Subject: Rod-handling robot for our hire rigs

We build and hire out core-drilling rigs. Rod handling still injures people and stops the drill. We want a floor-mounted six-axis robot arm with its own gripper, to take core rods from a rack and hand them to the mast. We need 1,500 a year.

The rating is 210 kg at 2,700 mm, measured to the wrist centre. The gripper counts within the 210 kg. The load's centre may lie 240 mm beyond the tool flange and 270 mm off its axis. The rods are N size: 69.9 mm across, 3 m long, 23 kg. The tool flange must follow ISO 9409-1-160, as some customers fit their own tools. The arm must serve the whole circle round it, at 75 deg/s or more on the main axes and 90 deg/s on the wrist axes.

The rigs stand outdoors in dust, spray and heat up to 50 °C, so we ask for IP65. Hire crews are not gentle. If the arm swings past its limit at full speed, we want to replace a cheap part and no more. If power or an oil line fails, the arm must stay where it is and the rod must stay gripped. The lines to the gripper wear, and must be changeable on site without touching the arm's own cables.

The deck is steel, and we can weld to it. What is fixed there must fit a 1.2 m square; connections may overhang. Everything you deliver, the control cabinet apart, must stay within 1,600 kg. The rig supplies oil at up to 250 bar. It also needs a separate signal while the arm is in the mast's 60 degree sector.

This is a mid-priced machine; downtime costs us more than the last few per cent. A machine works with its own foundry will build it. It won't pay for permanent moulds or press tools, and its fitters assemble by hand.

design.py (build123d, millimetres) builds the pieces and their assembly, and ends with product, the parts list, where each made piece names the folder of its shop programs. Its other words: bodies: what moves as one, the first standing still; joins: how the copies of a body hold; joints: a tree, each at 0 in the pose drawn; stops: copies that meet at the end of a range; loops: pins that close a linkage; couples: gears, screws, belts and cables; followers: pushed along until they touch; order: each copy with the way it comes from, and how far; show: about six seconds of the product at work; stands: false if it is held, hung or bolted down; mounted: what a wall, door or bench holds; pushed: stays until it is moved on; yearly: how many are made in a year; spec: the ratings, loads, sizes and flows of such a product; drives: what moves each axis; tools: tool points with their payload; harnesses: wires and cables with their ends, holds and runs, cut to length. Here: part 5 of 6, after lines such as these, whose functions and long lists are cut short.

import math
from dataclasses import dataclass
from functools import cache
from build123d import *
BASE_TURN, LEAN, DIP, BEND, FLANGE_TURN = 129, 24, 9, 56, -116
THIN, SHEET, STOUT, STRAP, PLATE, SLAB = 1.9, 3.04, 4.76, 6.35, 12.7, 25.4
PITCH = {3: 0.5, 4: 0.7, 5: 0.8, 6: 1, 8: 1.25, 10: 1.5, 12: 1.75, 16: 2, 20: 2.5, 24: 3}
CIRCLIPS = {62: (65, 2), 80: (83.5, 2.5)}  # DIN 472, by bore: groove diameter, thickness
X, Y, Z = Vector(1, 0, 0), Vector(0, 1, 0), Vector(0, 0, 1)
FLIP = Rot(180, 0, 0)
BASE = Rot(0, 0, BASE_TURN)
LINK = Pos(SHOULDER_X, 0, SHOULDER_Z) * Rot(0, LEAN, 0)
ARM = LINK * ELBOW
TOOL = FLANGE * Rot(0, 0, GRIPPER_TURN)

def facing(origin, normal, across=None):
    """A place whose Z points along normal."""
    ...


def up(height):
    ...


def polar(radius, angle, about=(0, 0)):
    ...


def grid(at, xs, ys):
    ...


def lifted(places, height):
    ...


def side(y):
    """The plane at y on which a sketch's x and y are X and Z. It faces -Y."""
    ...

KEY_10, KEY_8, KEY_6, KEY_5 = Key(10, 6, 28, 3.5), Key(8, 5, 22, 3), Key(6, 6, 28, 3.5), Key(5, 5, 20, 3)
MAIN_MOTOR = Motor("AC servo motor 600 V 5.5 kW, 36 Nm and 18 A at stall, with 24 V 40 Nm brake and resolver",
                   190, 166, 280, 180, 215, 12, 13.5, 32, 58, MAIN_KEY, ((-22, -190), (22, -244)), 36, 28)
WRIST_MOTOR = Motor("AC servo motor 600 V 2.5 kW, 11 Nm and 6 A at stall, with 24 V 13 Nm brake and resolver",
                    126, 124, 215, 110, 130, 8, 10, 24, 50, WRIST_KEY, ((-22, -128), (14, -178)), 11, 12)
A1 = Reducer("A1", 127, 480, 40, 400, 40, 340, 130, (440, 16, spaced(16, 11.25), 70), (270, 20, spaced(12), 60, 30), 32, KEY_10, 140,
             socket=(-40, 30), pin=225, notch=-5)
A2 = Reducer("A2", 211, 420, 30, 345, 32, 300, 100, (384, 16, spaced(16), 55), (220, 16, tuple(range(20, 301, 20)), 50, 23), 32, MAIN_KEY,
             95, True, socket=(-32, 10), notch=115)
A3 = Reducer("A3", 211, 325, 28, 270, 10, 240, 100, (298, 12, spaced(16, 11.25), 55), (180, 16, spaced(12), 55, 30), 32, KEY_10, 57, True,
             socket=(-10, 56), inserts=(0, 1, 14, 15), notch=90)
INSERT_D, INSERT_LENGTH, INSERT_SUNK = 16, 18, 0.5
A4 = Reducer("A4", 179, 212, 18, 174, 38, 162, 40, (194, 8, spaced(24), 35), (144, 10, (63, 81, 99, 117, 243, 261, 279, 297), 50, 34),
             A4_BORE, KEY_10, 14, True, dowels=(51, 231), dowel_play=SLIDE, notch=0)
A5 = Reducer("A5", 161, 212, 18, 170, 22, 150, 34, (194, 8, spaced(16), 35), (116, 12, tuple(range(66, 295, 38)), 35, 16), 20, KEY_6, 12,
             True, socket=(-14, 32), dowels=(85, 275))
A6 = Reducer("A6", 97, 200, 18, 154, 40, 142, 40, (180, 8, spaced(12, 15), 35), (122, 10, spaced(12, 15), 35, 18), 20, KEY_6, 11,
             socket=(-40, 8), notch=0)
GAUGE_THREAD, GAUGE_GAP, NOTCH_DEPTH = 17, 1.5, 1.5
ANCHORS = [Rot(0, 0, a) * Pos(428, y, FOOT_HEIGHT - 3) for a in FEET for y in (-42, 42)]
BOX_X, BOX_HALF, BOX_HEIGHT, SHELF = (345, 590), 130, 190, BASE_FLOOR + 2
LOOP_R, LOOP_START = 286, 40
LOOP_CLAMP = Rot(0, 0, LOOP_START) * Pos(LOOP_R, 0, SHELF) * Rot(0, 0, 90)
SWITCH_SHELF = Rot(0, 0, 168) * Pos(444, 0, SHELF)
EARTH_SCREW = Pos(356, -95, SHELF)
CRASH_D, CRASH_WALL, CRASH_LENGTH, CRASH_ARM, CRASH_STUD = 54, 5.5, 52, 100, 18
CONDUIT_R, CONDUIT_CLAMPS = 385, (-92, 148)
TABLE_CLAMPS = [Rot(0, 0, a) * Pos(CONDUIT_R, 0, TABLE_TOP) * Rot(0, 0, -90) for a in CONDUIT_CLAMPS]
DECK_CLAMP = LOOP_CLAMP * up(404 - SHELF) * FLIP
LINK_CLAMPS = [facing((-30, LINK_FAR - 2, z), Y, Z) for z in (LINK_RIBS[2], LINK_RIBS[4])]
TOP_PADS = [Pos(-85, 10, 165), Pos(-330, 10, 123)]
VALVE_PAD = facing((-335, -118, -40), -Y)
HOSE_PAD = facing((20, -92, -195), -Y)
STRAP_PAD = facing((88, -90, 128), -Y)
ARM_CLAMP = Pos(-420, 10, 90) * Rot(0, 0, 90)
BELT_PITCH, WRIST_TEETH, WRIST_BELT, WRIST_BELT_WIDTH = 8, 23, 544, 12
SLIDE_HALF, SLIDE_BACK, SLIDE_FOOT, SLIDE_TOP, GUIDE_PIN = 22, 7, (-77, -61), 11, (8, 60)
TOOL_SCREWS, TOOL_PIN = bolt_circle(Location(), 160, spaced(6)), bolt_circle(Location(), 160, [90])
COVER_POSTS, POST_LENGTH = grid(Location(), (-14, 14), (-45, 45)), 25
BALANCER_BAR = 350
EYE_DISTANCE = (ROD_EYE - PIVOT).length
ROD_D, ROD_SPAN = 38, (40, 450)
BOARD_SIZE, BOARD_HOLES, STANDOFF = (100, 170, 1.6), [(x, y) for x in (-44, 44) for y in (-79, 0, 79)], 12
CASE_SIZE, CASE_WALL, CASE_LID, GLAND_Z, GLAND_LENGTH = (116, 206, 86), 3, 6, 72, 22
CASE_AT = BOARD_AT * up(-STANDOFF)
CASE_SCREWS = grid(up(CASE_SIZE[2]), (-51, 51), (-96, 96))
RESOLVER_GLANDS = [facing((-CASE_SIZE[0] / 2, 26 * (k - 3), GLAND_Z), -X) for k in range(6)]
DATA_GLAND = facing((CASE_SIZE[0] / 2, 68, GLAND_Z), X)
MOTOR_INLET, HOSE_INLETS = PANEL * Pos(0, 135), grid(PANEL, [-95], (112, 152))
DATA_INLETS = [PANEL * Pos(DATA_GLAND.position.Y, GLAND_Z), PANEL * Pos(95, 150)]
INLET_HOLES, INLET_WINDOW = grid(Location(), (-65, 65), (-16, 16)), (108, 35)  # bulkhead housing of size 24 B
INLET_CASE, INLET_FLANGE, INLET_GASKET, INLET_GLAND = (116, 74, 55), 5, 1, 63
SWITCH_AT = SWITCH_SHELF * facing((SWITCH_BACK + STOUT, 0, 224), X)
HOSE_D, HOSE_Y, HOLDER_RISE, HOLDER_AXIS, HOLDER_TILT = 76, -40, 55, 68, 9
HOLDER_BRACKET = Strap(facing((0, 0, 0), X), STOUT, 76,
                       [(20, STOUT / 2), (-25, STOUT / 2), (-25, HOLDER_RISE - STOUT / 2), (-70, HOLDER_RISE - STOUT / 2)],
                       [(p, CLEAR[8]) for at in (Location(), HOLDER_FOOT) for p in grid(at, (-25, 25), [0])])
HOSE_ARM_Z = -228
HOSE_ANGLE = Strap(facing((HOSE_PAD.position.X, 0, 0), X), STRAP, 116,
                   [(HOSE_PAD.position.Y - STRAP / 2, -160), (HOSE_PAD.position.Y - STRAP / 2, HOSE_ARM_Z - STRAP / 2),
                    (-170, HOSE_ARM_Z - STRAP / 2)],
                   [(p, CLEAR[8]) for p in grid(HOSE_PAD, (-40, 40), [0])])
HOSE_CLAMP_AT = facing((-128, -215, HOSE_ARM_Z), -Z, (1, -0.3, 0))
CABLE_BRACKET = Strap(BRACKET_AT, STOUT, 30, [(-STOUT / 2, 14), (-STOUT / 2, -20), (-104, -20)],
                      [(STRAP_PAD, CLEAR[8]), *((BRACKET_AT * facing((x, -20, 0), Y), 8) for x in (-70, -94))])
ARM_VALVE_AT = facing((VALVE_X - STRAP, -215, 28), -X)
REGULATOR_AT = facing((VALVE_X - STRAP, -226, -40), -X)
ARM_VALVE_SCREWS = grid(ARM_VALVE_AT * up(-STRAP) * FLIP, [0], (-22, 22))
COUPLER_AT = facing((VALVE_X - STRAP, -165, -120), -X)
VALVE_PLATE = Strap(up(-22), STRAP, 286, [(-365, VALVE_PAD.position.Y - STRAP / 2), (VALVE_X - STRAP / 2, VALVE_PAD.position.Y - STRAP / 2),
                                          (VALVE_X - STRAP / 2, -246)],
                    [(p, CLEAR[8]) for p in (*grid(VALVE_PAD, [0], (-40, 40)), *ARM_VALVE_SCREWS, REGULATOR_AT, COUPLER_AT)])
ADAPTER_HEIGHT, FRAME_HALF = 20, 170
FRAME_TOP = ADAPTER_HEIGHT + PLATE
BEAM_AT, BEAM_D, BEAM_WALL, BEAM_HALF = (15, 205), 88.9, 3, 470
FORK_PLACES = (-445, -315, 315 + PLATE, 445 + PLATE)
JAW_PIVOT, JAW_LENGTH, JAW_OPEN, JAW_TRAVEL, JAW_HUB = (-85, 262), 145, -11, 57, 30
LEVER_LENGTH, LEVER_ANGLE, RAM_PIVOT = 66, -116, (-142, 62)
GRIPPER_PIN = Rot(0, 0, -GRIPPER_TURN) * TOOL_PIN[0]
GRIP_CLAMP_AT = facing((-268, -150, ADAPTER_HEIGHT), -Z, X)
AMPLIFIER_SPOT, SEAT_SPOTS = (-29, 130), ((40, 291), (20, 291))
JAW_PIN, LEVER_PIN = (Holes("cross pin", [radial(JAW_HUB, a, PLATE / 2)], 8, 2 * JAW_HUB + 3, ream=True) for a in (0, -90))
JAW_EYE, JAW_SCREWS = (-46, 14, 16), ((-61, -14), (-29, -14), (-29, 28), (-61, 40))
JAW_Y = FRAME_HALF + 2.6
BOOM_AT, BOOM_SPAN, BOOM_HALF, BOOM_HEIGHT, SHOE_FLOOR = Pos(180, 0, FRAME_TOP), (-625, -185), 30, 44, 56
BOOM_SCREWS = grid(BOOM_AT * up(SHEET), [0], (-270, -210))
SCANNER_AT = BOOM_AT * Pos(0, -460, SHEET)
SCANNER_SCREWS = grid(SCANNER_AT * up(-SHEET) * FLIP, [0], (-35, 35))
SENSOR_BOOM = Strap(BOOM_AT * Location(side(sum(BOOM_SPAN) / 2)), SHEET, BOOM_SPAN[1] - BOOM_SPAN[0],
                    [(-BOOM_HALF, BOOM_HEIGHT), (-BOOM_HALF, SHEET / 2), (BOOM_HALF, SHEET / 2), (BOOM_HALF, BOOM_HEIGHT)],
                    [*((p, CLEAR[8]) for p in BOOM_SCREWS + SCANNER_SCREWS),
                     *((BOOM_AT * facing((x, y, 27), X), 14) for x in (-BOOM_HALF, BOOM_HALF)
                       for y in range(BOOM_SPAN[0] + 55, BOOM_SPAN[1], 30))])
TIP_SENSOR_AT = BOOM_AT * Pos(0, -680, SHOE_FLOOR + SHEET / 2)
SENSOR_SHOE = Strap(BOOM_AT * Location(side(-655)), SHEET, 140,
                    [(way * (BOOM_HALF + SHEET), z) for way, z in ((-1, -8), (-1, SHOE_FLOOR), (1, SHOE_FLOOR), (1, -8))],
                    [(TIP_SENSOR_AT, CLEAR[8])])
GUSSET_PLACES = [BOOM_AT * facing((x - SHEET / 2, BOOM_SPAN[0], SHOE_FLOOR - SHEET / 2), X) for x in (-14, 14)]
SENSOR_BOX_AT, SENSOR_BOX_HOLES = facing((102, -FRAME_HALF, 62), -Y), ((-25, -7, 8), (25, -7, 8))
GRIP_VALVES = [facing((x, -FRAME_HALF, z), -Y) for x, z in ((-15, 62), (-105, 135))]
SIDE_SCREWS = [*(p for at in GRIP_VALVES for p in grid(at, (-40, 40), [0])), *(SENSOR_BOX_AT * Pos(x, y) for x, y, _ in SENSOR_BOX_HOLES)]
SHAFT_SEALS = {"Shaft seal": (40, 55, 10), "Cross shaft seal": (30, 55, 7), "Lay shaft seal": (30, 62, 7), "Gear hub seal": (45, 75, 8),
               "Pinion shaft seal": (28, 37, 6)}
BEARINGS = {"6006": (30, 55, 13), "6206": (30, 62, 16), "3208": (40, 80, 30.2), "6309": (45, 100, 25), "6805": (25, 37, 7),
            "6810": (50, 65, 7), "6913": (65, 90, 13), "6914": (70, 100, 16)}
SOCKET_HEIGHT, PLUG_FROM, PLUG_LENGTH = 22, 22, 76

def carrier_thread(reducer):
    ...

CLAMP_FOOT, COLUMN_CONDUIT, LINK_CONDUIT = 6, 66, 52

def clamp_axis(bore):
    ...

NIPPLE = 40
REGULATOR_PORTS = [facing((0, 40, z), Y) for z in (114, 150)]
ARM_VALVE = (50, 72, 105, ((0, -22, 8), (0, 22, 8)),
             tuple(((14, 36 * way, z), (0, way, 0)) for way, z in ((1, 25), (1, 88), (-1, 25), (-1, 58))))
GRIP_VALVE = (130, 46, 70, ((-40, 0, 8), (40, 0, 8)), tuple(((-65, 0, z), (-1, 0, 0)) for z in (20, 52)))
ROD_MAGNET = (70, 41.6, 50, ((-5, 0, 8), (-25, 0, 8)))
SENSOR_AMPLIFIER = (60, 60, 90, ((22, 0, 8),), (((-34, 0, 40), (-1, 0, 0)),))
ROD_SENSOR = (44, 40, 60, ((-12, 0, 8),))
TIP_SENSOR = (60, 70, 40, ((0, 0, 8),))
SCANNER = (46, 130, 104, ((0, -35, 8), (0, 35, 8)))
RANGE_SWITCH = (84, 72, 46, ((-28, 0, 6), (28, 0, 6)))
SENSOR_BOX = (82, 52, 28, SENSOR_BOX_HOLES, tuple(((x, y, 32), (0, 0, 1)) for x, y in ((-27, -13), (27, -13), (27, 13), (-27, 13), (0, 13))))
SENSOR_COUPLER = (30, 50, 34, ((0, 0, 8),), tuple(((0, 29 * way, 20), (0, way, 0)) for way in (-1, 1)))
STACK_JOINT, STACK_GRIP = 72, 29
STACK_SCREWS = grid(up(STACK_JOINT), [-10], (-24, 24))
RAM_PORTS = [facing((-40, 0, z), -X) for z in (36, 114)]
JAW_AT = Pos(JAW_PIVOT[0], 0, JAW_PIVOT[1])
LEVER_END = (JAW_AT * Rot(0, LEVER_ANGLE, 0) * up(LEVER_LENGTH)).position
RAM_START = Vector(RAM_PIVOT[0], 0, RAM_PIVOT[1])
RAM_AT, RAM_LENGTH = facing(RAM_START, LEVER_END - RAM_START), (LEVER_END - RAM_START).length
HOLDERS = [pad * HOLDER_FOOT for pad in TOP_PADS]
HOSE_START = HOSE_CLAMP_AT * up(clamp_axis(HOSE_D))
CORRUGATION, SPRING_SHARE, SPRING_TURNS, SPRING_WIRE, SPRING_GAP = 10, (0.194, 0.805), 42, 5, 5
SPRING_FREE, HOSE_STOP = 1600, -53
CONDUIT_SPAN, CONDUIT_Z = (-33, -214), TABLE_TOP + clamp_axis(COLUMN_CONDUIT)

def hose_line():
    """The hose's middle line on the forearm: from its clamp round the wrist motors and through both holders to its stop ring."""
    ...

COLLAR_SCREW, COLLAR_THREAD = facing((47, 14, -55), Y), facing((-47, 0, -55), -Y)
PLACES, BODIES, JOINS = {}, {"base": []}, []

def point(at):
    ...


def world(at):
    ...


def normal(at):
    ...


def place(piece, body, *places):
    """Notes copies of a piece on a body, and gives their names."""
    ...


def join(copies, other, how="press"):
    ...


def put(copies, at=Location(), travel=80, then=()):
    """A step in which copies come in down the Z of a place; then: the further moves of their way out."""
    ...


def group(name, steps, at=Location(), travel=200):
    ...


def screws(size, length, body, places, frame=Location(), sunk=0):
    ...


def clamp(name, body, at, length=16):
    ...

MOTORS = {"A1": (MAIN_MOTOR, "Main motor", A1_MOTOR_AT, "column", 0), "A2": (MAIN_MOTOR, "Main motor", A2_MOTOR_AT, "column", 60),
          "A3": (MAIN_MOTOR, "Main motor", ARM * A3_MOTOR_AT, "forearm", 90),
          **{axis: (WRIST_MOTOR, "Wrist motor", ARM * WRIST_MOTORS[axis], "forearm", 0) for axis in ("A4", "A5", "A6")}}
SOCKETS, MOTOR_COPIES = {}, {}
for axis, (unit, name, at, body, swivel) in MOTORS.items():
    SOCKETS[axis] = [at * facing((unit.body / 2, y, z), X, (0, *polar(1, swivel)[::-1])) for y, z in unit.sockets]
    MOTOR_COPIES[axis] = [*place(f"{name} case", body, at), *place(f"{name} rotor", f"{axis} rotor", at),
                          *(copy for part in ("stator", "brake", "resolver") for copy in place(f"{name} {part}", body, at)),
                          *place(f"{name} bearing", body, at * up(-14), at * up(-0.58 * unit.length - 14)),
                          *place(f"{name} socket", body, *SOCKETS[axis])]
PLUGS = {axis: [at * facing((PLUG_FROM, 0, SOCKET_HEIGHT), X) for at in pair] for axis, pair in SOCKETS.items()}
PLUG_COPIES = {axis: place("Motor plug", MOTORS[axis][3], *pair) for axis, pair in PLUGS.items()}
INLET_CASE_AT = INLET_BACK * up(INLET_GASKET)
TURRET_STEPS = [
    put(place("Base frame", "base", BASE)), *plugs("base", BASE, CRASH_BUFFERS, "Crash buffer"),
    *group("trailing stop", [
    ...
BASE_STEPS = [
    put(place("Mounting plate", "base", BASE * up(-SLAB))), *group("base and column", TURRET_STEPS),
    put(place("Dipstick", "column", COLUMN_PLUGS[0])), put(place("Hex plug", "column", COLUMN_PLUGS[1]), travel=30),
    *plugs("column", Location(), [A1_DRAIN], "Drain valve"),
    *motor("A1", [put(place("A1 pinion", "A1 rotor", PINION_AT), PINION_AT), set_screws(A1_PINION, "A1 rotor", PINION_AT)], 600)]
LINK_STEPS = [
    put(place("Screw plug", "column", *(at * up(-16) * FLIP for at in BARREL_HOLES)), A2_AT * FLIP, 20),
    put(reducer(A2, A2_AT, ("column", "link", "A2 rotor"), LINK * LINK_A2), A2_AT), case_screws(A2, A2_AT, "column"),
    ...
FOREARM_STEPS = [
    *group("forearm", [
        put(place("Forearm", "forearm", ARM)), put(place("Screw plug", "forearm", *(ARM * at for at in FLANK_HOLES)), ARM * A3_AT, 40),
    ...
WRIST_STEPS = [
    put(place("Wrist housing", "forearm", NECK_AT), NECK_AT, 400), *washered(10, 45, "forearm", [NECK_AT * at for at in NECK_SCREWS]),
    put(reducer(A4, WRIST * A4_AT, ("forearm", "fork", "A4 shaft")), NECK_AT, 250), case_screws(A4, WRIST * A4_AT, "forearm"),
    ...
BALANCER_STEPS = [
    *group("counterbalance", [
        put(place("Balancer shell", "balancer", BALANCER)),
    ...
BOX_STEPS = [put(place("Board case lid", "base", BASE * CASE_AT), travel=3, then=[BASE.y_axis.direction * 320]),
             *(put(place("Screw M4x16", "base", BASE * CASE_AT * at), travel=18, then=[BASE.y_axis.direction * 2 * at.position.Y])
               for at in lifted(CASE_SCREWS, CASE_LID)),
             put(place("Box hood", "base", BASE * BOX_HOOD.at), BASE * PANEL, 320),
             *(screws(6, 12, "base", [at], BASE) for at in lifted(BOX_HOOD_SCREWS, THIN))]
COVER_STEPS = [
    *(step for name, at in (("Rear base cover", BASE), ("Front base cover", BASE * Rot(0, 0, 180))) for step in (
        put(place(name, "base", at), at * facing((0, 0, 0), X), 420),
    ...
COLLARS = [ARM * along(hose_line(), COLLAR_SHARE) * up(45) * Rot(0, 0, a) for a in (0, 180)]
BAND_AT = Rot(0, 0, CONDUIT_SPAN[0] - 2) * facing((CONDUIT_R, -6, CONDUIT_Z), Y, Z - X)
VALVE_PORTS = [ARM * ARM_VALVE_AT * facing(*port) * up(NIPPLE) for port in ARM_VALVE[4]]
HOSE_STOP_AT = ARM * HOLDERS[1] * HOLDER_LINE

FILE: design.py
DRESS_STEPS = [
    *(step for at in LINK_CLAMPS for step in clamp("Harness clamp", "link", LINK * at)),
    *clamp("Harness clamp", "forearm", ARM * ARM_CLAMP),
    put(place("Cable bracket", "forearm", ARM * CABLE_BRACKET.at), ARM * STRAP_PAD),
    screws(8, 16, "forearm", [ARM * STRAP_PAD * up(STOUT)]),
    {"put": join(join(place("Column conduit", "column", Location()), "Conduit clamp-1", "clamp"), "Conduit clamp-2", "clamp"),
     "in_place": "threaded"},
    put(join(place("Conduit band", "column", BAND_AT), "Column conduit-1", "clamp"), BAND_AT, 22),
    *(step for k, (pad, at) in enumerate(zip(TOP_PADS, HOLDERS)) for step in (
        *group(f"holder {k + 1}", [put(place("Holder bracket", "forearm", ARM * pad * HOLDER_BRACKET.at)),
                                   put(place("Hose holder", "forearm", ARM * at), ARM),
                                   screws(8, 20, "forearm", grid(ARM * at * up(-STOUT) * FLIP, (-25, 25), [0]))], ARM),
        screws(8, 16, "forearm", grid(ARM * pad * up(STOUT), (-25, 25), [0])))),
    *group("hose bracket", [put(place("Hose angle", "forearm", ARM * HOSE_ANGLE.at)),
                            put(join(place("Hose arm", "forearm", ARM * up(HOSE_ARM_Z)), "Hose angle-1", "weld"), ARM, 20),
                            *clamp("Hose clamp", "forearm", ARM * HOSE_CLAMP_AT, 12)], ARM * HOSE_PAD),
    screws(8, 20, "forearm", grid(ARM * HOSE_PAD * up(STRAP), (-40, 40), [0])),
    put(place("Valve plate", "forearm", ARM * VALVE_PLATE.at), ARM * VALVE_PAD),
    screws(8, 20, "forearm", grid(ARM * VALVE_PAD * up(STRAP), [0], (-40, 40))),
    *group("valve stack", [*(put(place(name, "forearm", ARM * ARM_VALVE_AT), ARM * ARM_VALVE_AT) for name in ("Arm valve", "Opening valve")),
                           screws(6, 40, "forearm", lifted(STACK_SCREWS, STACK_GRIP), ARM * ARM_VALVE_AT)], ARM * ARM_VALVE_AT, 80),
    put([*place("Regulator", "forearm", ARM * REGULATOR_AT), *place("Regulator knob", "forearm", ARM * REGULATOR_AT)], ARM * VALVE_PAD),
    put(place("Sensor coupler", "forearm", ARM * COUPLER_AT), ARM * COUPLER_AT),
    screws(8, 20, "forearm", [*ARM_VALVE_SCREWS, *(at * up(-STRAP) * FLIP for at in (REGULATOR_AT, COUPLER_AT))], ARM),
    {"put": place("Tool hose", "forearm", ARM), "in_place": "threaded"},
    {"put": place("Hose spring", "forearm", ARM), "in_place": "threaded"},
    *(put(place("Spring collar", "forearm", at), at * COLLAR_SCREW, 60) for at in COLLARS),
    *(screws(6, 25, "forearm", [at * COLLAR_SCREW]) for at in COLLARS),
    put(place("Hose stop", "forearm", HOSE_STOP_AT), HOSE_STOP_AT * FLIP, 40)]
join(["Hose clamp-1", "Spring collar-1", "Spring collar-2", "Hose stop-1"], "Tool hose-1", "clamp")


def upright(y):
    """The place of a gripper plate that stands across the rod, with its back at y."""
    return TOOL * Location(side(y))


def on_jaw_shaft(angle, y):
    return TOOL * JAW_AT * Rot(0, angle, 0) * Location(side(y))


TOOL_NEAR, TOOL_FAR = upright(0), upright(0) * FLIP
JAWS = [on_jaw_shaft(JAW_OPEN, y) for y in (-JAW_Y, JAW_Y + PLATE)]
LEVER_AT = on_jaw_shaft(LEVER_ANGLE, PLATE / 2)


def on_forks(k, spot, unit):
    """A unit's places on the inner faces of a pair of forks, with its first screw at the spot."""
    x, y, _ = unit[3][0]
    return [at * Pos(-x, -y) for at in (upright(FORK_PLACES[k]) * Pos(*spot) * FLIP, upright(FORK_PLACES[-1 - k]) * Pos(*spot, PLATE))]


ROD_SENSORS, AMPLIFIERS = on_forks(0, SEAT_SPOTS[0], ROD_SENSOR), on_forks(0, AMPLIFIER_SPOT, SENSOR_AMPLIFIER)
ROD_UNITS = [("Rod magnet", ROD_MAGNET, on_forks(1, SEAT_SPOTS[0], ROD_MAGNET)), ("Rod sensor", ROD_SENSOR, ROD_SENSORS),
             ("Sensor amplifier", SENSOR_AMPLIFIER, AMPLIFIERS)]
GRIPPER_STEPS = [
    put(place("Adapter", "tool", TOOL), TOOL), put(join(place("Locating pin", "tool", TOOL * GRIPPER_PIN * up(-12)), "Adapter-1"), TOOL),
    *group("gripper frame", [
        put(place("Top plate", "tool", TOOL * up(ADAPTER_HEIGHT))),
        put(join(place("Ram lug", "tool", upright(PLATE / 2) * Pos(*RAM_PIVOT)), "Top plate-1", "weld"), TOOL),
        put(join(place("Side plate", "tool", upright(PLATE - FRAME_HALF), upright(FRAME_HALF)), "Top plate-1", "weld"), TOOL),
        put(join(join(place("Beam", "tool", upright(0) * Pos(*BEAM_AT)), "Side plate-1", "weld"), "Side plate-2", "weld"), TOOL_NEAR, 700),
        *(put(join(place("Rod fork", "tool", upright(FORK_PLACES[k])), "Beam-1", "weld"), TOOL_NEAR if k < 2 else TOOL_FAR, 200)
          for k in (1, 0, 2, 3)),
        *(put(join(place("Beam cap", "tool", upright(y) * Pos(*BEAM_AT)), "Beam-1", "weld"), way)
          for y, way in ((-BEAM_HALF, TOOL_NEAR), (BEAM_HALF + STRAP, TOOL_FAR))),
        put(join(join(place("Rear plate", "tool", TOOL * facing((-173, 0, 0), X)), "Side plate-1", "weld"), "Side plate-2", "weld"),
            TOOL * facing((0, 0, 0), -X))], TOOL),
    screws(10, 45, "tool", lifted(TOOL_SCREWS, FRAME_TOP), TOOL),
    *(put(join(place("Jaw bush", "tool", at), f"Side plate-{k + 1}"), at)
      for k, at in enumerate(TOOL * JAW_AT * facing(way * FRAME_HALF, way) for way in (-Y, Y))),
    put(place("Gripper valve", "tool", *(TOOL * at for at in GRIP_VALVES)), TOOL_NEAR, 30),
    put(place("Sensor box", "tool", TOOL * SENSOR_BOX_AT), TOOL_NEAR, 30),
    *(put(place("Screw M8x25", "tool", p), p, 27, [TOOL.x_axis.direction * 420]) for p in (TOOL * at * up(-PLATE) * FLIP for at in SIDE_SCREWS)),
    put([*place("Ram barrel", "ram", TOOL * RAM_AT), *place("Ram rod", "ram rod", TOOL * RAM_AT * up(RAM_LENGTH))],
        TOOL * facing((0, 0, 0), X), 34, [TOOL.z_axis.direction * 280]),
    put(join(place("Ram pin", "tool", TOOL * facing(RAM_START - Y * 15, Y)), "Ram lug-1"), TOOL_FAR, 40),
    put(place("Jaw lever", "jaws", LEVER_AT), TOOL * facing((0, 0, 0), X + Z), 40),
    put(join(place("Ram pin", "jaws", TOOL * facing(LEVER_END - Y * 15, Y)), "Jaw lever-1"), TOOL_FAR, 40),
    put(place("Jaw shaft", "jaws", on_jaw_shaft(JAW_OPEN, 0)), TOOL_NEAR, 400),
    *(put(place("Jaw", "jaws", at), way, 30) for at, way in zip(JAWS, (TOOL_NEAR, TOOL_FAR))),
    *(put(join(place("Cross pin", "jaws", at * up(-2 * JAW_HUB)), "Jaw shaft-1"), at, 2 * JAW_HUB + 2)
      for at in (*(jaw * JAW_PIN.places[0] for jaw in JAWS), LEVER_AT * LEVER_PIN.places[0])),
    *(step for jaw, z, face in zip(JAWS, (PLATE, -SHEET), (up(PLATE + SHEET), up(-SHEET) * FLIP)) for step in (
        put(place("Jaw plate", "jaws", jaw * up(z)), jaw * face, 20), screws(6, 12, "jaws", [Pos(*p) * face for p in JAW_SCREWS], jaw))),
    *(put(place("Jaw roller", "jaws", at), at, 20) for at in (JAWS[0] * Pos(0, JAW_LENGTH, PLATE), JAWS[1] * Pos(0, JAW_LENGTH) * FLIP)),
    *(step for name, unit, pair in ROD_UNITS for at in pair for step in (
        put(place(name, "tool", at), at, 10), screws(8, 25, "tool", [at * Pos(x, y, -PLATE) * FLIP for x, y, _ in unit[3]]))),
    *group("sensor boom", [
        put(place("Sensor boom", "tool", TOOL * SENSOR_BOOM.at)),
        put(join(place("Sensor shoe", "tool", TOOL * SENSOR_SHOE.at), "Sensor boom-1", "weld"), TOOL),
        put(join(place("Shoe gusset", "tool", *(TOOL * at for at in GUSSET_PLACES)), "Sensor shoe-1", "weld"), TOOL * FLIP),
        put(place("Tip sensor", "tool", TOOL * TIP_SENSOR_AT), TOOL), put(place("Scanner", "tool", TOOL * SCANNER_AT), TOOL),
        screws(8, 16, "tool", [*SCANNER_SCREWS, TIP_SENSOR_AT * up(-SHEET) * FLIP], TOOL)], TOOL_NEAR, 150),
    screws(8, 16, "tool", BOOM_SCREWS, TOOL), *clamp("Hose clamp", "tool", TOOL * GRIP_CLAMP_AT)]

ANCHOR_STEPS = [put(place(name, "base", BASE * at * up(z)), travel=85, then=[(BASE * at).x_axis.direction * 200])
                for at in ANCHORS for name, z in (("Anchor washer", 0), ("Anchor bolt", 4))]

ORDER = [*BASE_STEPS, *LINK_STEPS, *FOREARM_STEPS, *WRIST_STEPS, *BALANCER_STEPS, *GRIPPER_STEPS, *DRESS_STEPS, *BOX_STEPS, *COVER_STEPS,
         *ANCHOR_STEPS]


# ================================================================ wiring and hoses
# The controller stands in a cabinet of its own, with the six drivers, the brake outputs and the stop circuit.
# Rails:     600 V link, three phases for each motor, 18 A (A1 to A3) or 6 A (A4 to A6), 2.5 times that for seconds, at the motor inlet;
#            24 V for each brake, 1.2 A, at the motor inlet; a stop cuts both, and the brakes fall in;
#            24 V, 0.3 A for the resolver board at data inlet 1; 24 V, 0.3 A for the gripper's sensors at data inlet 2.
# Motors:    one screened cable each, from the motor inlet to the motor's power socket, with the brake's pair.
# Resolvers: one screened cable of four twisted pairs each, from J1 to J6 of the board, with the motor's thermistor.
# Earth:     a core of each motor cable to its motor, and a wire from the inlet's frame contact to a screw of its own on the base.
# Gripper:   an inductive sensor in each outer fork reports the seated rod through its amplifier; the scanner and the tip sensor look
#            for the next rod in the rack. All four plug into the sensor box; its cable goes by the coupler on the forearm to data inlet 2.
# Others:    the A1 range switch has a lead of its own to the safety input that interlocks the rig's mast.
# Oil:       from the rig's directional valve, at 250 bar or less, through the arm valve. The regulator (shutting side) and the opening
#            valve each reduce it to 95 bar; a throttle on each side leads to the 160 bar ram, whose own check valve keeps the jaws shut
#            if a hose bursts.
DATA_NETS = ("+24V", "GND", "TX_P", "TX_N", "RX_P", "RX_N")
SIGNALS = {"Tip sensor-1": "RACK_RANGE", "Scanner-1": "ROD_END", "Sensor amplifier-1": "ROD_NEAR", "Sensor amplifier-2": "ROD_FAR"}
TOOL_SUPPLY = ("+24V_TOOL", "0V_TOOL")
COLOURS = ("brown", "blue", "white", "black", "grey", "pink", "green", "yellow")


def resolver_nets(axis):
    pairs = "REF_MAIN" if MOTORS[axis][0] is MAIN_MOTOR else "REF_WRIST", f"SIN_{axis}", f"COS_{axis}"
    return *(f"{pair}_{leg}" for pair in pairs for leg in "PN"), f"TEMP_{axis}", "GND"


def end(on, by, at, **more):
    return {"on": on, "by": by, "at": world(at), "out": normal(at), **more}


def node(frame, origin, way, **held):
    at = frame * facing(origin, way)
    return {**held, "at": world(at), "along": normal(at)}


def clamped(copy, at, bore=LINK_CONDUIT):
    return node(at, (0, 0, clamp_axis(bore)), X, by=copy)


def led(frame, *points):
    return [world(frame * Pos(*p)) for p in points]


def cable(kind, first, last, nets, amps, first_pins=range(1, 9)):
    colours = ["green-yellow" if net == "PE" else colour + " 1 mm2" * net.startswith("BRAKE") for net, colour in zip(nets, COLOURS)]
    return {"kind": kind, "from": first, "to": last,
            "cores": [list(core) for core in zip(nets, map(str, first_pins), "12345678", colours, amps)]}


def sensor_trunk(first, last):
    return cable("6x0.34 screened robot cable", first, last, (*TOOL_SUPPLY, *SIGNALS.values()), (0.3, 0.3, *[0.02] * 4))


def oil_hose(first, last):
    return {"kind": "black hydraulic hose DN5", "d": 9.8, "from": first, "to": last}


HERE = Location()
LOOP_LOW, LOOP_HIGH = SHELF + clamp_axis(LINK_CONDUIT), DECK_CLAMP.position.Z - clamp_axis(LINK_CONDUIT)
LOOP_END = LOOP_START + BASE_TURN + 42
A1_LOOP = [(*polar(LOOP_R, LOOP_END - 20), LOOP_LOW), (*polar(LOOP_R, LOOP_END), LOOP_LOW),
           *((*polar(LOOP_R - 45 * u, LOOP_END + 34 * u), (LOOP_LOW + LOOP_HIGH + v * (LOOP_HIGH - LOOP_LOW)) / 2)
             for u, v in (polar(1, a) for a in (-45, 0, 45))),
           *((*polar(LOOP_R, a), LOOP_HIGH) for a in range(LOOP_END, LOOP_START + 15, -25))]
GRIP_PORTS = [[TOOL * at * facing(*port) * up(NIPPLE) for port in GRIP_VALVE[4]] for at in GRIP_VALVES]
BOX_SOCKETS = [TOOL * SENSOR_BOX_AT * facing(*socket) for socket in SENSOR_BOX[4]]
COUPLER_SOCKETS = [ARM * COUPLER_AT * facing(*socket) for socket in SENSOR_COUPLER[4]]

# Motor inlet: poles 1 to 12 are three 40 A modules, 13 to 24 two 16 A modules, 25 to 36 the brakes' module, and 37 the frame's earth
ENDS = {"motor inlet": end("Connector panel-1", "heavy-duty 37", BASE * MOTOR_INLET * up(INLET_GASKET - 8) * FLIP,
                           drawn="Motor inlet-1", amps=40, fitted_in_place=True),
        "sensor inlet": end("Connector panel-1", "M23 12", BASE * DATA_INLETS[1] * up(-12) * FLIP, drawn="Data inlet-2"),
        "earth": end("Earth screw-1", "ring M6", BASE * EARTH_SCREW * facing((0, 0, 0), Y), row=[0, 0, 1]),
        "coupler": end("Sensor coupler-1", "M12 8", COUPLER_SOCKETS[0])}
PACKAGE_ENDS = {"regulator in": end("Regulator-1", "fitting", ARM * REGULATOR_AT * REGULATOR_PORTS[0]),
                "regulator out": end("Regulator-1", "fitting", ARM * REGULATOR_AT * REGULATOR_PORTS[1]),
                "coupler": end("Sensor coupler-1", "M12 8", COUPLER_SOCKETS[1]), "sensor box": end("Sensor box-1", "M12 8", BOX_SOCKETS[0])}
CABLES = [sensor_trunk("sensor inlet", "coupler")]
for k, (axis, (unit, *_)) in enumerate(MOTORS.items()):
    for kind, plug, socket, copy, at in zip(("power", "resolver"), ("M23 6", "M23 12"), MOTOR_COPIES[axis][-2:], PLUG_COPIES[axis],
                                            PLUGS[axis]):
        ENDS[f"{axis} {kind}"] = end(socket, plug, at * up(PLUG_LENGTH), drawn=copy, keyed=f"insert turned for {axis}")
    ENDS[f"{axis} board"] = {"board": "Resolver board-1", "ref": f"J{k + 1}", "keyed": f"marked {axis}, cut to length", "fitted_in_place": True}
    size, amps = (4, 18) if unit is MAIN_MOTOR else (1.5, 6)
    CABLES += [cable(f"6x{size} screened robot cable 1000 V", "motor inlet", f"{axis} power",
                     (f"U_{axis}", f"V_{axis}", "PE", f"BRAKE_{axis}", "BRAKE_0V", f"W_{axis}"),
                     (amps, amps, 0, 1.2, 1.2, amps), (4 * k + 1, 4 * k + 2, 4 * k + 4, 2 * k + 25, 2 * k + 26, 4 * k + 3)),
               cable("8x0.25 screened robot cable", f"{axis} board", f"{axis} resolver", resolver_nets(axis), [0.05] * 8)]
for k, (line, outlet) in enumerate((("shut", "Arm valve-1"), ("open", "Opening valve-1"))):
    ENDS |= {f"{line} inlet": end(f"Hose inlet-{k + 1}", "fitting", BASE * HOSE_INLETS[k] * up(-24) * FLIP),
             f"{line} valve in": end("Arm valve-1", "fitting", VALVE_PORTS[k + 2])}
    PACKAGE_ENDS |= {f"{line} valve out": end(outlet, "fitting", VALVE_PORTS[k]),
                     f"{line} gripper": end(f"Gripper valve-{k + 1}", "fitting", GRIP_PORTS[k][1])}
    CABLES.append(oil_hose(f"{line} inlet", f"{line} valve in"))

GLANDS = [node(BASE * CASE_AT * at, (0, 0, 8), Z, by=f"Cable gland-{k + 1}") for k, at in enumerate([*RESOLVER_GLANDS, DATA_GLAND])]
HOLDS = {"box": node(BASE, (318, 82, 112), (-0.7, 0.7, -0.3)), "floor": clamped("Harness clamp-1", BASE * LOOP_CLAMP),
         "inlet gland": node(INLET_CASE_AT, (0, 0, INLET_CASE[2] + 12), Z, by="Inlet gland-1"),
         **{f"{axis} gland": gland for axis, gland in zip(MOTORS, GLANDS)},
         "deck": clamped("Harness clamp-2", DECK_CLAMP),
         "riser": node(HERE, (290, 10, 374), (0.05, -1, 0.15)), "well": node(HERE, (40, -192, 480), (-1, 0, 0.1)),
         **{name: clamped("Column conduit-1", at, COLUMN_CONDUIT) for name, at in zip(("table near", "table far"), TABLE_CLAMPS)},
         "link low": clamped("Harness clamp-3", LINK * LINK_CLAMPS[0]), "link high": clamped("Harness clamp-4", LINK * LINK_CLAMPS[1]),
         "arm": clamped("Harness clamp-5", ARM * ARM_CLAMP), "bracket": node(ARM, (61, -172, 101), X - Z, tie="Cable bracket-1"),
         "fan": node(ARM, (96, -176, 20), -Z)}
PACKAGE_HOLDS = {"hose mouth": node(ARM * HOSE_START, (-60, 0, 0), X),
                 "coupling": node(HOSE_STOP_AT, (0, 0, HOSE_STOP - 8), (0.4, -0.35, -1), by="Hose stop-1"),
                 "hand": clamped("Hose clamp-2", TOOL * GRIP_CLAMP_AT, HOSE_D)}


def round_the_table(first, last):
    return led(HERE, *((*polar(CONDUIT_R, a), CONDUIT_Z) for a in range(first, last + 8, -12)))


RUNS = [
    ["motor inlet", 63, "inlet gland"], {"via": ["inlet gland", 240, "box"], "cover": "ties"},
    ["box", 200, *led(BASE, (356, -30, 45)), "earth"],
    ["sensor inlet", 280, "box"], ["shut inlet", 330, *led(BASE, (420, -30, 140)), "box"], ["open inlet", 335, "box"],
    *([f"{axis} board", inside, f"{axis} gland", outside, "box"]
      for axis, inside, outside in zip(MOTORS, (125, 120, 120, 120, 120, 125), (205, 180, 155, 130, 115, 100))),
    {"via": ["box", 151, "floor"], "cover": "braid"}, {"via": ["floor", 1580, *led(HERE, *A1_LOOP), "deck"], "cover": "spiral"},
    {"via": ["deck", 200, "riser"], "cover": "braid"},
    ["riser", 395, *led(HERE, (285, -90, 420), (215, -125, 462), (135, -75, 465)), "A1 power"],
    ["riser", 370, *led(HERE, (280, -70, 430), (200, -100, 500), (125, -92, 525)), "A1 resolver"],
    ["riser", 425, *led(HERE, (283, -100, 420), (200, -180, 462)), "well"],
    ["well", 425, *led(HERE, (-90, -170, 545), (-150, -125, 600), (-210, -95, 615)), "A2 power"],
    ["well", 375, *led(HERE, (-90, -175, 545), (-160, -155, 588), (-220, -155, 595)), "A2 resolver"],
    {"via": ["riser", 620, *led(HERE, (335, -110, 395)), *round_the_table(CONDUIT_SPAN[0], CONDUIT_CLAMPS[0]), "table near",
             805, *round_the_table(CONDUIT_CLAMPS[0] - 12, CONDUIT_CLAMPS[1] - 360), "table far"], "in": "Column conduit-1",
     "dressed": True},
    {"via": ["table far", 1060, *led(HERE, (-260, 340, 450), (-340, 420, 700), (-280, 380, 1000)), "link low", 365, "link high", 1170,
             *led(ARM, (-130, 390, -130), (-230, 430, 40), (-380, 320, 120), (-420, 150, 130)), "arm"], "cover": "conduit 41"},
    {"via": ["arm", 590, *led(ARM, (-395, -70, 138), (-330, -100, 145), (-200, -130, 118), (-50, -168, 125)), "bracket", 95, "fan"],
     "cover": "ties"},
    ["fan", 425, *led(ARM, (100, -176, -90), (108, -245, -165)), "A3 power"],
    ["fan", 400, *led(ARM, (100, -190, -120), (90, -290, -185)), "A3 resolver"],
    ["fan", 380, *led(ARM, (110, -170, -60), (140, -135, -50), (100, -115, 50)), "A4 power"],
    ["fan", 340, *led(ARM, (125, -160, -30), (160, -125, 20)), "A4 resolver"],
    ["fan", 325, *led(ARM, (96, -165, -110), (100, -115, -180)), "A5 power"],
    ["fan", 330, *led(ARM, (105, -165, -130), (145, -105, -195)), "A5 resolver"],
    ["fan", 185, *led(ARM, (100, -150, -50)), "A6 power"], ["fan", 205, *led(ARM, (120, -135, -55)), "A6 resolver"],
    ["arm", 310, *led(ARM, (-400, -95, 150), (-345, -165, 180)), "shut valve in"],
    ["arm", 290, *led(ARM, (-418, -100, 150), (-390, -170, 175)), "open valve in"],
    ["arm", 345, *led(ARM, (-400, -110, 110), (-335, -160, 40)), "coupler"]]
PACKAGE_RUNS = [
    ["coupler", 190, *led(ARM, (-285, -175, -255)), "hose mouth"],
    ["shut valve out", 245, *led(ARM, (-360, -240, -150)), "regulator in"],
    ["regulator out", 410, *led(ARM, (-400, -220, -225)), "hose mouth"],
    ["open valve out", 360, *led(ARM, (-345, -205, -220)), "hose mouth"],
    {"via": ["hose mouth", 1805, *led(ARM, *(hose_line() @ (k / 30) for k in range(1, 30))), "coupling"], "cover": "sleeve"},
    # The tool hose's free bight, at rest and without its wear rings. The holders only guide the hose: a taut bight draws the coupling
    # out of the front holder, and the sprung loop pays out up to 430 behind it, as it must with the wrist wound to its ends
    {"via": ["coupling", 1950, *led(HERE, (-310, -75, 2010), (-355, -140, 1895), (-380, -145, 1760), (-425, -35, 1585), (-450, 125, 1390),
                                  (-495, 265, 1190), (-580, 275, 1085), (-620, 170, 1155), (-625, 5, 1280)), "hand"],
     "cover": "conduit 57"},
    ["hand", 200, *led(TOOL, (-200, -190, 10)), "shut gripper"],
    ["hand", 390, *led(TOOL, (-205, -200, -30), (-260, -250, 20), (-295, -232, 100)), "open gripper"],
    ["hand", 425, *led(TOOL, (-130, -190, -10), (10, -285, 25)), "sensor box"]]


def on_fork(copy, way):
    return node(TOOL, (AMPLIFIER_SPOT[0] + 7, way * (FORK_PLACES[2] + 3), AMPLIFIER_SPOT[1]), Z, tie=copy)


# Each sensor's lead: where it leaves the sensor, its tie, and its run from the sensor box
SENSOR_LEADS = [
    (TOOL * TIP_SENSOR_AT * facing((0, TIP_SENSOR[1] / 2, 22), Y), node(TOOL * BOOM_AT, (-BOOM_HALF - 5, -360, 39), -Y, tie="Sensor boom-1"),
     [130, "tie", 320, *led(TOOL, (138, -480, 95), (150, -580, 135))]),
    (TOOL * SCANNER_AT * facing((0, SCANNER[1] / 2, 75), Y), None, [175, *led(TOOL, (150, -320, 100))]),
    (AMPLIFIERS[0] * facing((SENSOR_AMPLIFIER[0] / 2, 0, 25), X), on_fork("Rod fork-1", -1),
     [175, *led(TOOL, (40, -275, 80), (-5, -325, 85)), "tie", 170, *led(TOOL, (0, -360, 160), (25, -405, 140))]),
    (AMPLIFIERS[1] * facing((SENSOR_AMPLIFIER[0] / 2, 0, 25), X), on_fork("Rod fork-3", 1),
     [770, *led(TOOL, (108, -268, 105), (115, -200, 135), (110, -130, 140), (105, 164, 125), (30, 250, 100), (-5, 325, 85)), "tie", 170,
      *led(TOOL, (0, 360, 160), (25, 405, 140))])]

HARNESSES = [
    {"name": "Cable set", "after": "Spring collar-2", "ends": ENDS, "holds": HOLDS, "runs": RUNS, "cables": CABLES,
     "wires": [["PE", "motor inlet.37", "earth.1", "4 mm2 green-yellow"]]},
    {"name": "Hose package", "after": "Hose stop-1", "ends": PACKAGE_ENDS, "holds": PACKAGE_HOLDS, "runs": PACKAGE_RUNS,
     "cables": [sensor_trunk("coupler", "sensor box"), oil_hose("shut valve out", "regulator in"),
                oil_hose("regulator out", "shut gripper"), oil_hose("open valve out", "open gripper")]},
    *({"name": f"{copy} lead", "holds": {"tie": tie} if tie else {}, "runs": [["box", *run, "sensor"]],
       "ends": {"box": end("Sensor box-1", "M12 4", socket, keyed="marked with its socket's number"), "sensor": end(copy, "lead", at)},
       "cables": [cable("3x0.34 cable", "box", "sensor", (*TOOL_SUPPLY, signal), (0.1, 0.1, 0.02), (1, 3, 4))]}
      for (copy, signal), socket, (at, tie, run) in zip(SIGNALS.items(), BOX_SOCKETS[1:], SENSOR_LEADS)),
    *({"name": f"Rod sensor-{k + 1} lead", "runs": [["amplifier", 305, *led(TOOL, (-150, y, 190), (-70, y, 275)), "sensor"]],
       "ends": {"amplifier": end(f"Sensor amplifier-{k + 1}", "M12 4", AMPLIFIERS[k] * facing(*SENSOR_AMPLIFIER[4][0])),
                "sensor": end(f"Rod sensor-{k + 1}", "lead", ROD_SENSORS[k] * facing((-ROD_SENSOR[0] / 2, 0, 40), -X))},
       "cables": [cable("3x0.34 cable", "amplifier", "sensor", (*TOOL_SUPPLY, f"ROD_GAP_{k + 1}"), (0.05, 0.05, 0.02), (1, 3, 4))]}
      for k, y in enumerate((-405, 405))),
    {"name": "Data lead", "after": "Earth screw-1", "runs": [["inlet", 42, "gland", 64, "board"]], "holds": {"gland": GLANDS[-1]},
     "ends": {"inlet": end("Connector panel-1", "M23 12", BASE * DATA_INLETS[0] * up(-12) * FLIP, drawn="Data inlet-1"),
              "board": {"board": "Resolver board-1", "ref": "J7", "fitted_in_place": True}},
     "cables": [cable("6x0.25 screened cable", "inlet", "board", DATA_NETS, (0.3, 0.3, 0.03, 0.03, 0.03, 0.03))]},
    {"name": "Range switch lead", "runs": [["switch", 222, *led(BASE * SWITCH_SHELF, (36, 0, 30)), "cabinet"]],
     "ends": {"switch": end("Range switch-1", "lead", BASE * SWITCH_AT * facing((0, -62, 22), -Y)),
              "cabinet": end("Mounting plate-1", "open", BASE * SWITCH_SHELF * facing((68, 0, 4 - SHELF), -X))},
     "cables": [cable("4x0.5 cable", "switch", "cabinet", ("RANGE_A", "TEST_A", "RANGE_B", "TEST_B"), [0.02] * 4)]},
    *({"name": f"Ram hose {k + 1}", "runs": [["valve", length, *led(TOOL, bow), "ram"]], "cables": [oil_hose("valve", "ram")],
       "ends": {"valve": end(f"Gripper valve-{k + 1}", "fitting", GRIP_PORTS[k][0]),
                "ram": end("Ram barrel-1", "fitting", TOOL * RAM_AT * RAM_PORTS[k])}}
      for k, (length, bow) in enumerate(((340, (-262, -100, 96)), (335, (-305, -95, 160)))))]

# ================================================================ pieces, joints and drives
ORANGE, BLACK, WHITE = "#e8891c paint", "#17191c paint", "#dfe5e8 paint"
IRON, LIGHT_ALLOY, MILD, TOUGH, ALUMINIUM = "ductile iron", "aluminium A356", "mild steel S235", "alloy steel 42CrMo4", "aluminium 6061-T6"
STRONG = "structural steel S355"

# The alloy castings go out to be solution-treated and aged to T6 before machining; 42CrMo4 is bought quenched and tempered
MADE = [
    (IRON, ORANGE, ["Base frame", "Column"]),
    (LIGHT_ALLOY, ORANGE, ["Link arm", "Forearm", "Wrist housing", "Wrist fork", "Swing head"]), (LIGHT_ALLOY, BLACK, ["Balancer shell"]),
    (ALUMINIUM, ORANGE, ["Motor plate", "Gear cover"]), (ALUMINIUM, "#30353b paint", ["Belt cover"]),
    (ALUMINIUM, "aluminium", ["Adapter", "Thrust sleeve"]),
    ("aluminium 6063-T6", "aluminium", ["Cam band"]), ("case-hardening steel 16MnCr5", "steel", ["A1 pinion", "A1 wheel"]),
    (TOUGH, "blackened steel", ["Tool flange", "Trunnion pin", "Outer pin", "Crank pin"]), (TOUGH, "chrome", ["Balancer rod", "Jaw shaft"]),
    (IRON, "steel", ["Piston"]),
    (TOUGH, "steel", ["Trunnion", "Elbow shaft", "A4 shaft", "A5 shaft", "A6 shaft", "A5 cross shaft", "A6 cross shaft", "A5 input shaft",
                      "A6 input shaft", "A6 lay shaft", "A6 pinion shaft", "Balancer tube"]),
    ("steel C45", "steel", ["A4 motor pulley", "A5 motor pulley", "A4 bell", "A5 bell", "A6 coupling", "Bearing spacer", "Cylinder head",
                            "Idler slide"]),
    (STRONG, ORANGE, ["Balancer ear"]), (STRONG, "zinc steel", ["Stop lever", "Stop lug"]), (MILD, ORANGE, ["Elbow cap"]),
    (MILD, BLACK, ["Front base cover", "Rear base cover", "Rear cover", "Connector panel", "Box hood", "Switch bracket", "End plate",
                   "End lid", "Hose arm", "Brow strip"]),
    (MILD, "zinc steel", ["Holder bracket", "Cable bracket", "Jaw lever", "Belt flange", "Gauge bracket", "Gauge holder", "Trip cam",
                          "Cover bridge", "Loop tray", "Tray post"]),
    (MILD, "#b9c0c6 paint", ["Hose angle", "Mounting plate"]), (MILD, "#35302e paint", ["Valve plate"]),
    (MILD, WHITE, ["Top plate", "Side plate", "Rear plate", "Ram lug", "Beam", "Rod fork", "Beam cap", "Sensor boom", "Sensor shoe",
                   "Shoe gusset", "Jaw", "Jaw plate"]),
    ("FR4", "green plastic", ["Resolver board"])]


def thread(size, at, length, male=False, pitch=None):
    return {"male": male, "d": size, "pitch": pitch or PITCH[size], "from": point(at), "to": point(at * up(-length))}


def bought(name, finish, grams, threads=(), material="steel"):
    return {"bought": name, "finish": finish, "material": material, "grams": round(grams, 1),
            **({"threads": list(threads)} if threads else {})}


def block_threads(unit):
    return [thread(size, Pos(x, y) * FLIP, 16) for x, y, size in unit[3]]


PIECES = {name: {"folder": name.lower().replace(" ", "_"), "material": material, "finish": finish} for material, finish, names in MADE
          for name in names}
BRIGHT_SCREWS = ("Screw M6x12", "Screw M8x12", "Screw M10x30")
PIECES |= {name: {"bought": name.replace("Screw", "ISO4762"), "finish": "zinc steel" if name in BRIGHT_SCREWS else "blackened steel"}
           for name in PLACES if name.startswith("Screw M")}
for unit, name in ((MAIN_MOTOR, "Main motor"), (WRIST_MOTOR, "Wrist motor")):
    for part, finish, share in (("case", "#1d2126 paint", 0.33), ("stator", "copper", 0.3), ("rotor", "steel", 0.2),
                                ("brake", "blackened steel", 0.13),
                                ("resolver", "brass", 0.012), ("bearing", "steel", 0.008), ("socket", "#2a2e33 paint", 0.006)):
        ring = [thread(23, facing((PLUG_FROM + 12, 0, SOCKET_HEIGHT), X), 14, True, 1)] * (part == "socket")
        PIECES[f"{name} {part}"] = bought(unit.name, finish, 1000 * unit.kg * share, ring, "aluminium" if part == "case" else "steel")
for unit in (A1, A2, A3, A4, A5, A6):
    name = f"cycloidal reducer {unit.flange} mm {unit.ratio}:1 with main bearings, sealed and oil-filled"
    holes = [thread(unit.carrier_bolts[1], at, carrier_thread(unit)) for at in unit.carrier_ring(Location(), 0)]
    for part, finish, share in (("case", "blackened steel" if unit in (A1, A2) else ORANGE, 0.35), ("carrier", "steel", 0.41),
                                ("disc", "steel", 0.08),
                                ("crank", "blackened steel", 0.012), ("bearing", "chrome", 0.016),
                                ("input", "steel", 0.15 * unit.bore / unit.flange)):
        PIECES[f"{unit.axis} reducer {part}"] = bought(name, finish, 1000 * unit.kg * share, holes * (part == "carrier"))
for number, (bore, diameter, width) in BEARINGS.items():
    for ring in ("inner", "outer"):
        PIECES[f"Bearing {number} {ring}"] = bought(f"ball bearing {number}-2RS C3 {bore}x{diameter}x{width}", "chrome",
                                                    (diameter ** 2 - bore ** 2) * width / 480)
PIECES |= {f"Key {key.width}": bought(f"parallel key DIN 6885 A {key.width}x{key.height}x{key.length}", "steel",
                                      key.width * key.height * key.length / 135)
           for key in (KEY_10, KEY_8, KEY_6, KEY_5)}
PIECES |= {
    "Set screw": {"bought": "ISO4026 M6x6"}, "Screw plug": {"bought": "ISO4026 M10x10"}, "Tension screw": {"bought": "ISO4026 M10x30"},
    "Locating pin": {"bought": "ISO2338 10x45"}, "Ram pin": {"bought": "ISO2338 10x30"},
    **{name: bought("hardened pull dowel ISO 8735 8x60", "steel", 23) for name in ("Cross pin", "Guide pin")},
    "Dowel": bought("hardened pull dowel ISO 8735 10x30", "steel", 17),
    "Diamond dowel": bought("hardened diamond locating pin 10x30, with a pulling thread", "steel", 15),
    "Ear dowel": bought("hardened pull dowel ISO 8735 20x60", "steel", 140),
    **{f"Washer M{size}": {"bought": f"ISO7089 M{size}"} for size in (8, 10, 12, 16)}, "Gauge nut": {"bought": "ISO4032 M10"},
    "Washer M5": bought("large washer ISO 7093 M5", "zinc steel", 1.5),
    "Earth screw": {"bought": "ISO4762 M6x12", "finish": "zinc steel"},
    **{f"{name} O-ring": {"bought": f"ORING {size}"}
       for name, size in (("Main motor", "177x2"), ("Gear cover", "154x2"), ("Belt cover", "160x2"), ("Sleeve", "95x3"))},
    "Head O-ring": bought("O-ring 59x3 polyurethane 93 Shore A, 400 bar", "blue rubber", 2, material="rubber PU"),
    "Motor gasket": bought("aramid fibre flange gasket for IEC FF130, 0.5 mm", "#35302e plastic", 4, material="fibre"),
    **{f"Circlip {bore}": bought(f"circlip DIN 472 {bore}x{thickness}, a spring clip for bores", "blackened steel", bore * thickness / 7,
                                 material="spring steel") | {"flexible": True} for bore, (_, thickness) in CIRCLIPS.items()},
    "Sealing washer M6": bought("bonded sealing washer M6", "zinc steel", 0.4),
    "Sealing washer M10": bought("bonded sealing washer M10", "zinc steel", 1),
    "Sealing washer M20": bought("bonded sealing washer M20", "zinc steel", 3),
    "Seal shim": bought("shim ring DIN 988 45x55x1", "steel", 6),
    "Thread insert": bought("solid steel thread insert M12 in M16, 18 long", "steel", 13,
                            [thread(12, up(INSERT_LENGTH), INSERT_LENGTH), thread(INSERT_D, up(INSERT_LENGTH), INSERT_LENGTH, True)]),
    "Shaft steady": bought("sintered bush 15.8x18.8x30", "bronze", 17, material="bronze"),
    "Rod seal": bought("rod seal 38x48x10 polyurethane, 400 bar", "blue rubber", 7, material="rubber PU"),
    "Piston seal": bought("piston seal ring 57x4 polyurethane, 400 bar", "blue rubber", 3, material="rubber PU"),
    "Accumulator": bought(f"nitrogen piston accumulator 0.95 l, {BALANCER_BAR} bar, M20x1.5, with gas valve", BLACK, 4300,
                          [thread(20, Location(), 14, True, 1.5)]),
    "Tail bush": bought("rubber bush 22x32x17", "black rubber", 9, material="rubber NBR"),
    "Expander plug": bought("expander sealing plug 8 mm, 450 bar", "steel", 3),
    "Tube cushion": bought("flanged rubber bush 40x63.5x16", "black rubber", 45, material="rubber NBR"),
    "Fill valve": bought("oil filling and gauge coupling M10x1 with cap, 400 bar", "zinc steel", 45, [thread(10, Location(), 10, True, 1)]),
    "Burst plug": bought(f"rupture disc plug M10x1, {BALANCER_BAR} bar", "brass", 20, [thread(10, Location(), 10, True, 1)]),
    "Pressure gauge": bought("pressure gauge 40 mm, 400 bar, glycerine-filled, back stem M10x1", "chrome", 120,
                             [thread(10, Location(), 10, True, 1)]),
    "Rod wiper": bought("rod wiper 38x48x7 polyurethane, steel-cased", "blue rubber", 10, material="rubber PU"),
    "Piston wiper": bought("oiled felt ring 56x65x5", "#b9b2a0 plastic", 2, material="felt"),
    "Crash buffer": bought("crash buffer 54x52, M12: aluminium 6063 crush tube with a polyurethane face, 180 kN over 25 mm", "aluminium", 180,
                           [thread(12, Location(), CRASH_STUD, True)], "aluminium"),
    "Lever pad": bought("self-adhesive polyurethane washer 26x44x3", "black rubber", 4, material="rubber PU"),
    "Stop pin": bought("hardened pull dowel ISO 8735 25x90", "steel", 330),
    "Lug dowel": bought("hardened pull dowel ISO 8735 20x40", "steel", 90),
    "Stop pad": bought("polyurethane stop pad on a hardened steel plate, 84x32x5", "black plastic", 56),
    "Anchor bolt": {"bought": "ISO4017 M24x80", "finish": "zinc steel"}, "Anchor washer": {"bought": "ISO7089 M24", "finish": "zinc steel"},
    "Small mitre gear": bought("mitre gear module 2.5, 20 teeth, case-hardened, keyed bore", "steel", 230),
    "Large mitre gear": bought("mitre gear module 3, 30 teeth, case-hardened, keyed bore", "steel", 720),
    "Hollow mitre gear": bought("mitre gear module 3, 30 teeth, case-hardened, long ground hub, counterbored and keyed", "steel", 760),
    "Motor plug": bought("M23 cable plug with keyed insert", "nickel", 130, [thread(23, FLIP, 12, pitch=1)], "brass"),
    "Needle bearing": bought("needle bearing HK3012", "chrome", 23),
    "Motor belt": bought("toothed belt HTD 568-8M-20, aramid cord", "black rubber", 65, material="rubber"),
    "Wrist belt": bought(f"toothed belt GT 8M-{WRIST_BELT}-{WRIST_BELT_WIDTH}, heavy-duty polyurethane, aramid cord, 1400 N working pull",
                         "black rubber", 31, material="rubber PU"),
    "Belt tensioner": bought(f"toothed idler pulley 8M, {WRIST_TEETH} teeth, on sealed ball bearings, with M8 stud", "zinc steel", 220,
                             [thread(8, Location(), SLIDE_BACK, True)]),
    **{name: bought(f"rotary shaft seal {shaft}x{bore}x{width} FKM", "brown rubber", (bore ** 2 - shaft ** 2) * width / 800, material="rubber FKM")
       for name, (shaft, bore, width) in SHAFT_SEALS.items()},
    "Sealing cap": bought("sealing end cap 92x6", ORANGE, 60), "Shoulder cap": bought("sealing end cap 110x10", ORANGE, 110),
    "Gear cap": bought("sealing end cap 37x7", BLACK, 10),
    "Cover post": bought(f"spacer sleeve 6.4x12x{POST_LENGTH}", "aluminium", 5, material="aluminium"),
    "Access cap": bought("ribbed blanking plug 76 mm", "black plastic", 25, material="HDPE"),
    "Link plug": bought("ribbed blanking plug 52 mm", "black plastic", 10, material="HDPE"),
    "Buffer": bought("stop buffer 50x40, spigoted steel core with a polyurethane tyre", "black plastic", 340),
    "Hex plug": bought("screw plug M16 with seal", ORANGE, 35, [thread(16, Location(), 12, True)]),
    "Dipstick": bought("filler plug M16 with membrane breather and dipstick, IP67", "zinc steel", 50, [thread(16, Location(), 12, True)]),
    "Drain valve": bought("drain valve with cap, taper thread M16, opened by its screw-on hose", "brass", 55, [thread(16, Location(), 12, True)], "brass"),
    "Gauge cartridge": bought("zeroing gauge cartridge M10 with sprung pin and cap", "zinc steel", 30,
                              [thread(10, Location(), GAUGE_THREAD, True)]),
    "Breather": bought("breather plug M10 with membrane, IP67", "zinc steel", 20, [thread(10, Location(), 9, True)]),
    "Rod bush": bought("self-lubricating bush 38x45x45", "bronze", 165, material="bronze"),
    "Trunnion bush": bought("graphite-plugged bush 30x36x20", "bronze", 55, material="bronze"),
    "Rod end": bought("rod end 40 mm bore, M24", "blackened steel", 1900, [thread(24, up(ROD_SPAN[1] - EYE_DISTANCE), 40, True)]),
    "Motor inlet": bought("heavy-duty bulkhead socket, size 24 B, six modules: 3x4 poles 830 V 40 A, 2x6 poles 830 V 16 A, 12 poles 10 A",
                          "grey paint", 450, [thread(4, at * FLIP, 8) for at in INLET_HOLES], "aluminium"),
    "Inlet case": bought("die-cast rear housing IP66 for a bulkhead socket of size 24 B", "grey paint", 260,
                         [thread(INLET_GLAND, up(INLET_CASE[2]), INLET_FLANGE, pitch=1.5)], "aluminium"),
    "Inlet gland": bought("cable gland M63x1.5 with seven-hole sealing insert, IP68", "nickel", 330,
                          [thread(INLET_GLAND, Location(), 6, True, 1.5)], "brass"),
    "Inlet gasket": bought("flange gasket for size 24 B, NBR", "black rubber", 4, material="rubber NBR"),
    "Panel seal": bought("self-adhesive edge sealing profile for 2 mm sheet, NBR, 620 long", "black rubber", 28, material="rubber NBR"),
    "Board case": bought("die-cast flanged box IP66 206x116x84 with board posts", "grey paint", 950,
                         [*(thread(4, at, 12) for at in CASE_SCREWS), *(thread(3, Pos(*p, STANDOFF), 7) for p in BOARD_HOLES),
                          *(thread(16, at, CASE_WALL, pitch=1.5) for at in (*RESOLVER_GLANDS, DATA_GLAND))], "aluminium"),
    "Board case lid": bought("die-cast lid IP66 206x116 with foamed-in gasket", "grey paint", 220, material="aluminium"),
    "Cable gland": bought("EMC cable gland M16x1.5, IP68", "nickel", 25, [thread(16, Location(), 6, True, 1.5)], "brass"),
    "Data inlet": bought("M23 panel socket, 12 poles, potted back, IP67", "nickel", 70, [thread(20, Location(), 12, True, 1.5)], "brass"),
    "Hose inlet": bought("hydraulic bulkhead coupling M20x1.5", "zinc steel", 130, [thread(20, Location(), 12, True, 1.5)]),
    "Inlet nut": bought("lock nut M20x1.5", "nickel", 8, [thread(20, FLIP, 4, pitch=1.5)], "brass"),
    "Range switch": bought("two-channel position switch 24 V with sprung plunger", "#8d9594 paint", 700, block_threads(RANGE_SWITCH),
                           "aluminium"),
    "Range plunger": bought("two-channel position switch 24 V with sprung plunger", "chrome", 10),
    "Conduit clamp": bought("split conduit clamp 66 mm", "black plastic", 110, material="PA6"),
    "Conduit band": bought("worm-drive hose clip 50-70 mm", "zinc steel", 30),
    "Harness clamp": bought("split conduit clamp 52 mm", "black plastic", 75, material="PA6"),
    "Hose clamp": bought("split conduit clamp 76 mm", "black plastic", 130, material="PA6"),
    "Column conduit": bought("corrugated polyurethane conduit NW56", "#2c2d30 plastic", 800, material="TPU"),
    "Tool hose": bought("corrugated polyurethane hose NW66", "#2c2d30 plastic", 1500, material="TPU"),
    "Hose spring": bought(f"return spring for a hose package, wire {SPRING_WIRE}, free length {SPRING_FREE}", "blackened steel", 1750),
    "Spring collar": bought("half shell of a spring holder for hose NW66, with a brass insert", "#26292b plastic", 160,
                            [thread(6, COLLAR_THREAD, 14)], "PA6"),
    "Hose stop": bought("hinged coupling and stop ring for hose NW66", "#26292b plastic", 90, material="PA6"),
    "Hose holder": bought("split trumpet holder for hose NW66, with brass inserts", "#26292b plastic", 520,
                          [thread(8, Pos(x, 0) * FLIP, 18) for x in (-25, 25)], "PA6"),
    "Arm valve": bought("hydraulic double pilot-operated check valve G1/4, 250 bar, with a stacking face in line B", "#9c7565 paint", 1200,
                        [*block_threads(ARM_VALVE), *(thread(6, at, 14) for at in STACK_SCREWS)]),
    "Opening valve": bought("stacking pressure reducing valve with return check, 250 bar, set to 95 bar", "aluminium", 390, material="aluminium"),
    "Regulator": bought("pressure reducing valve with return check and locking knob", BLACK, 900, [thread(8, FLIP, 16)]),
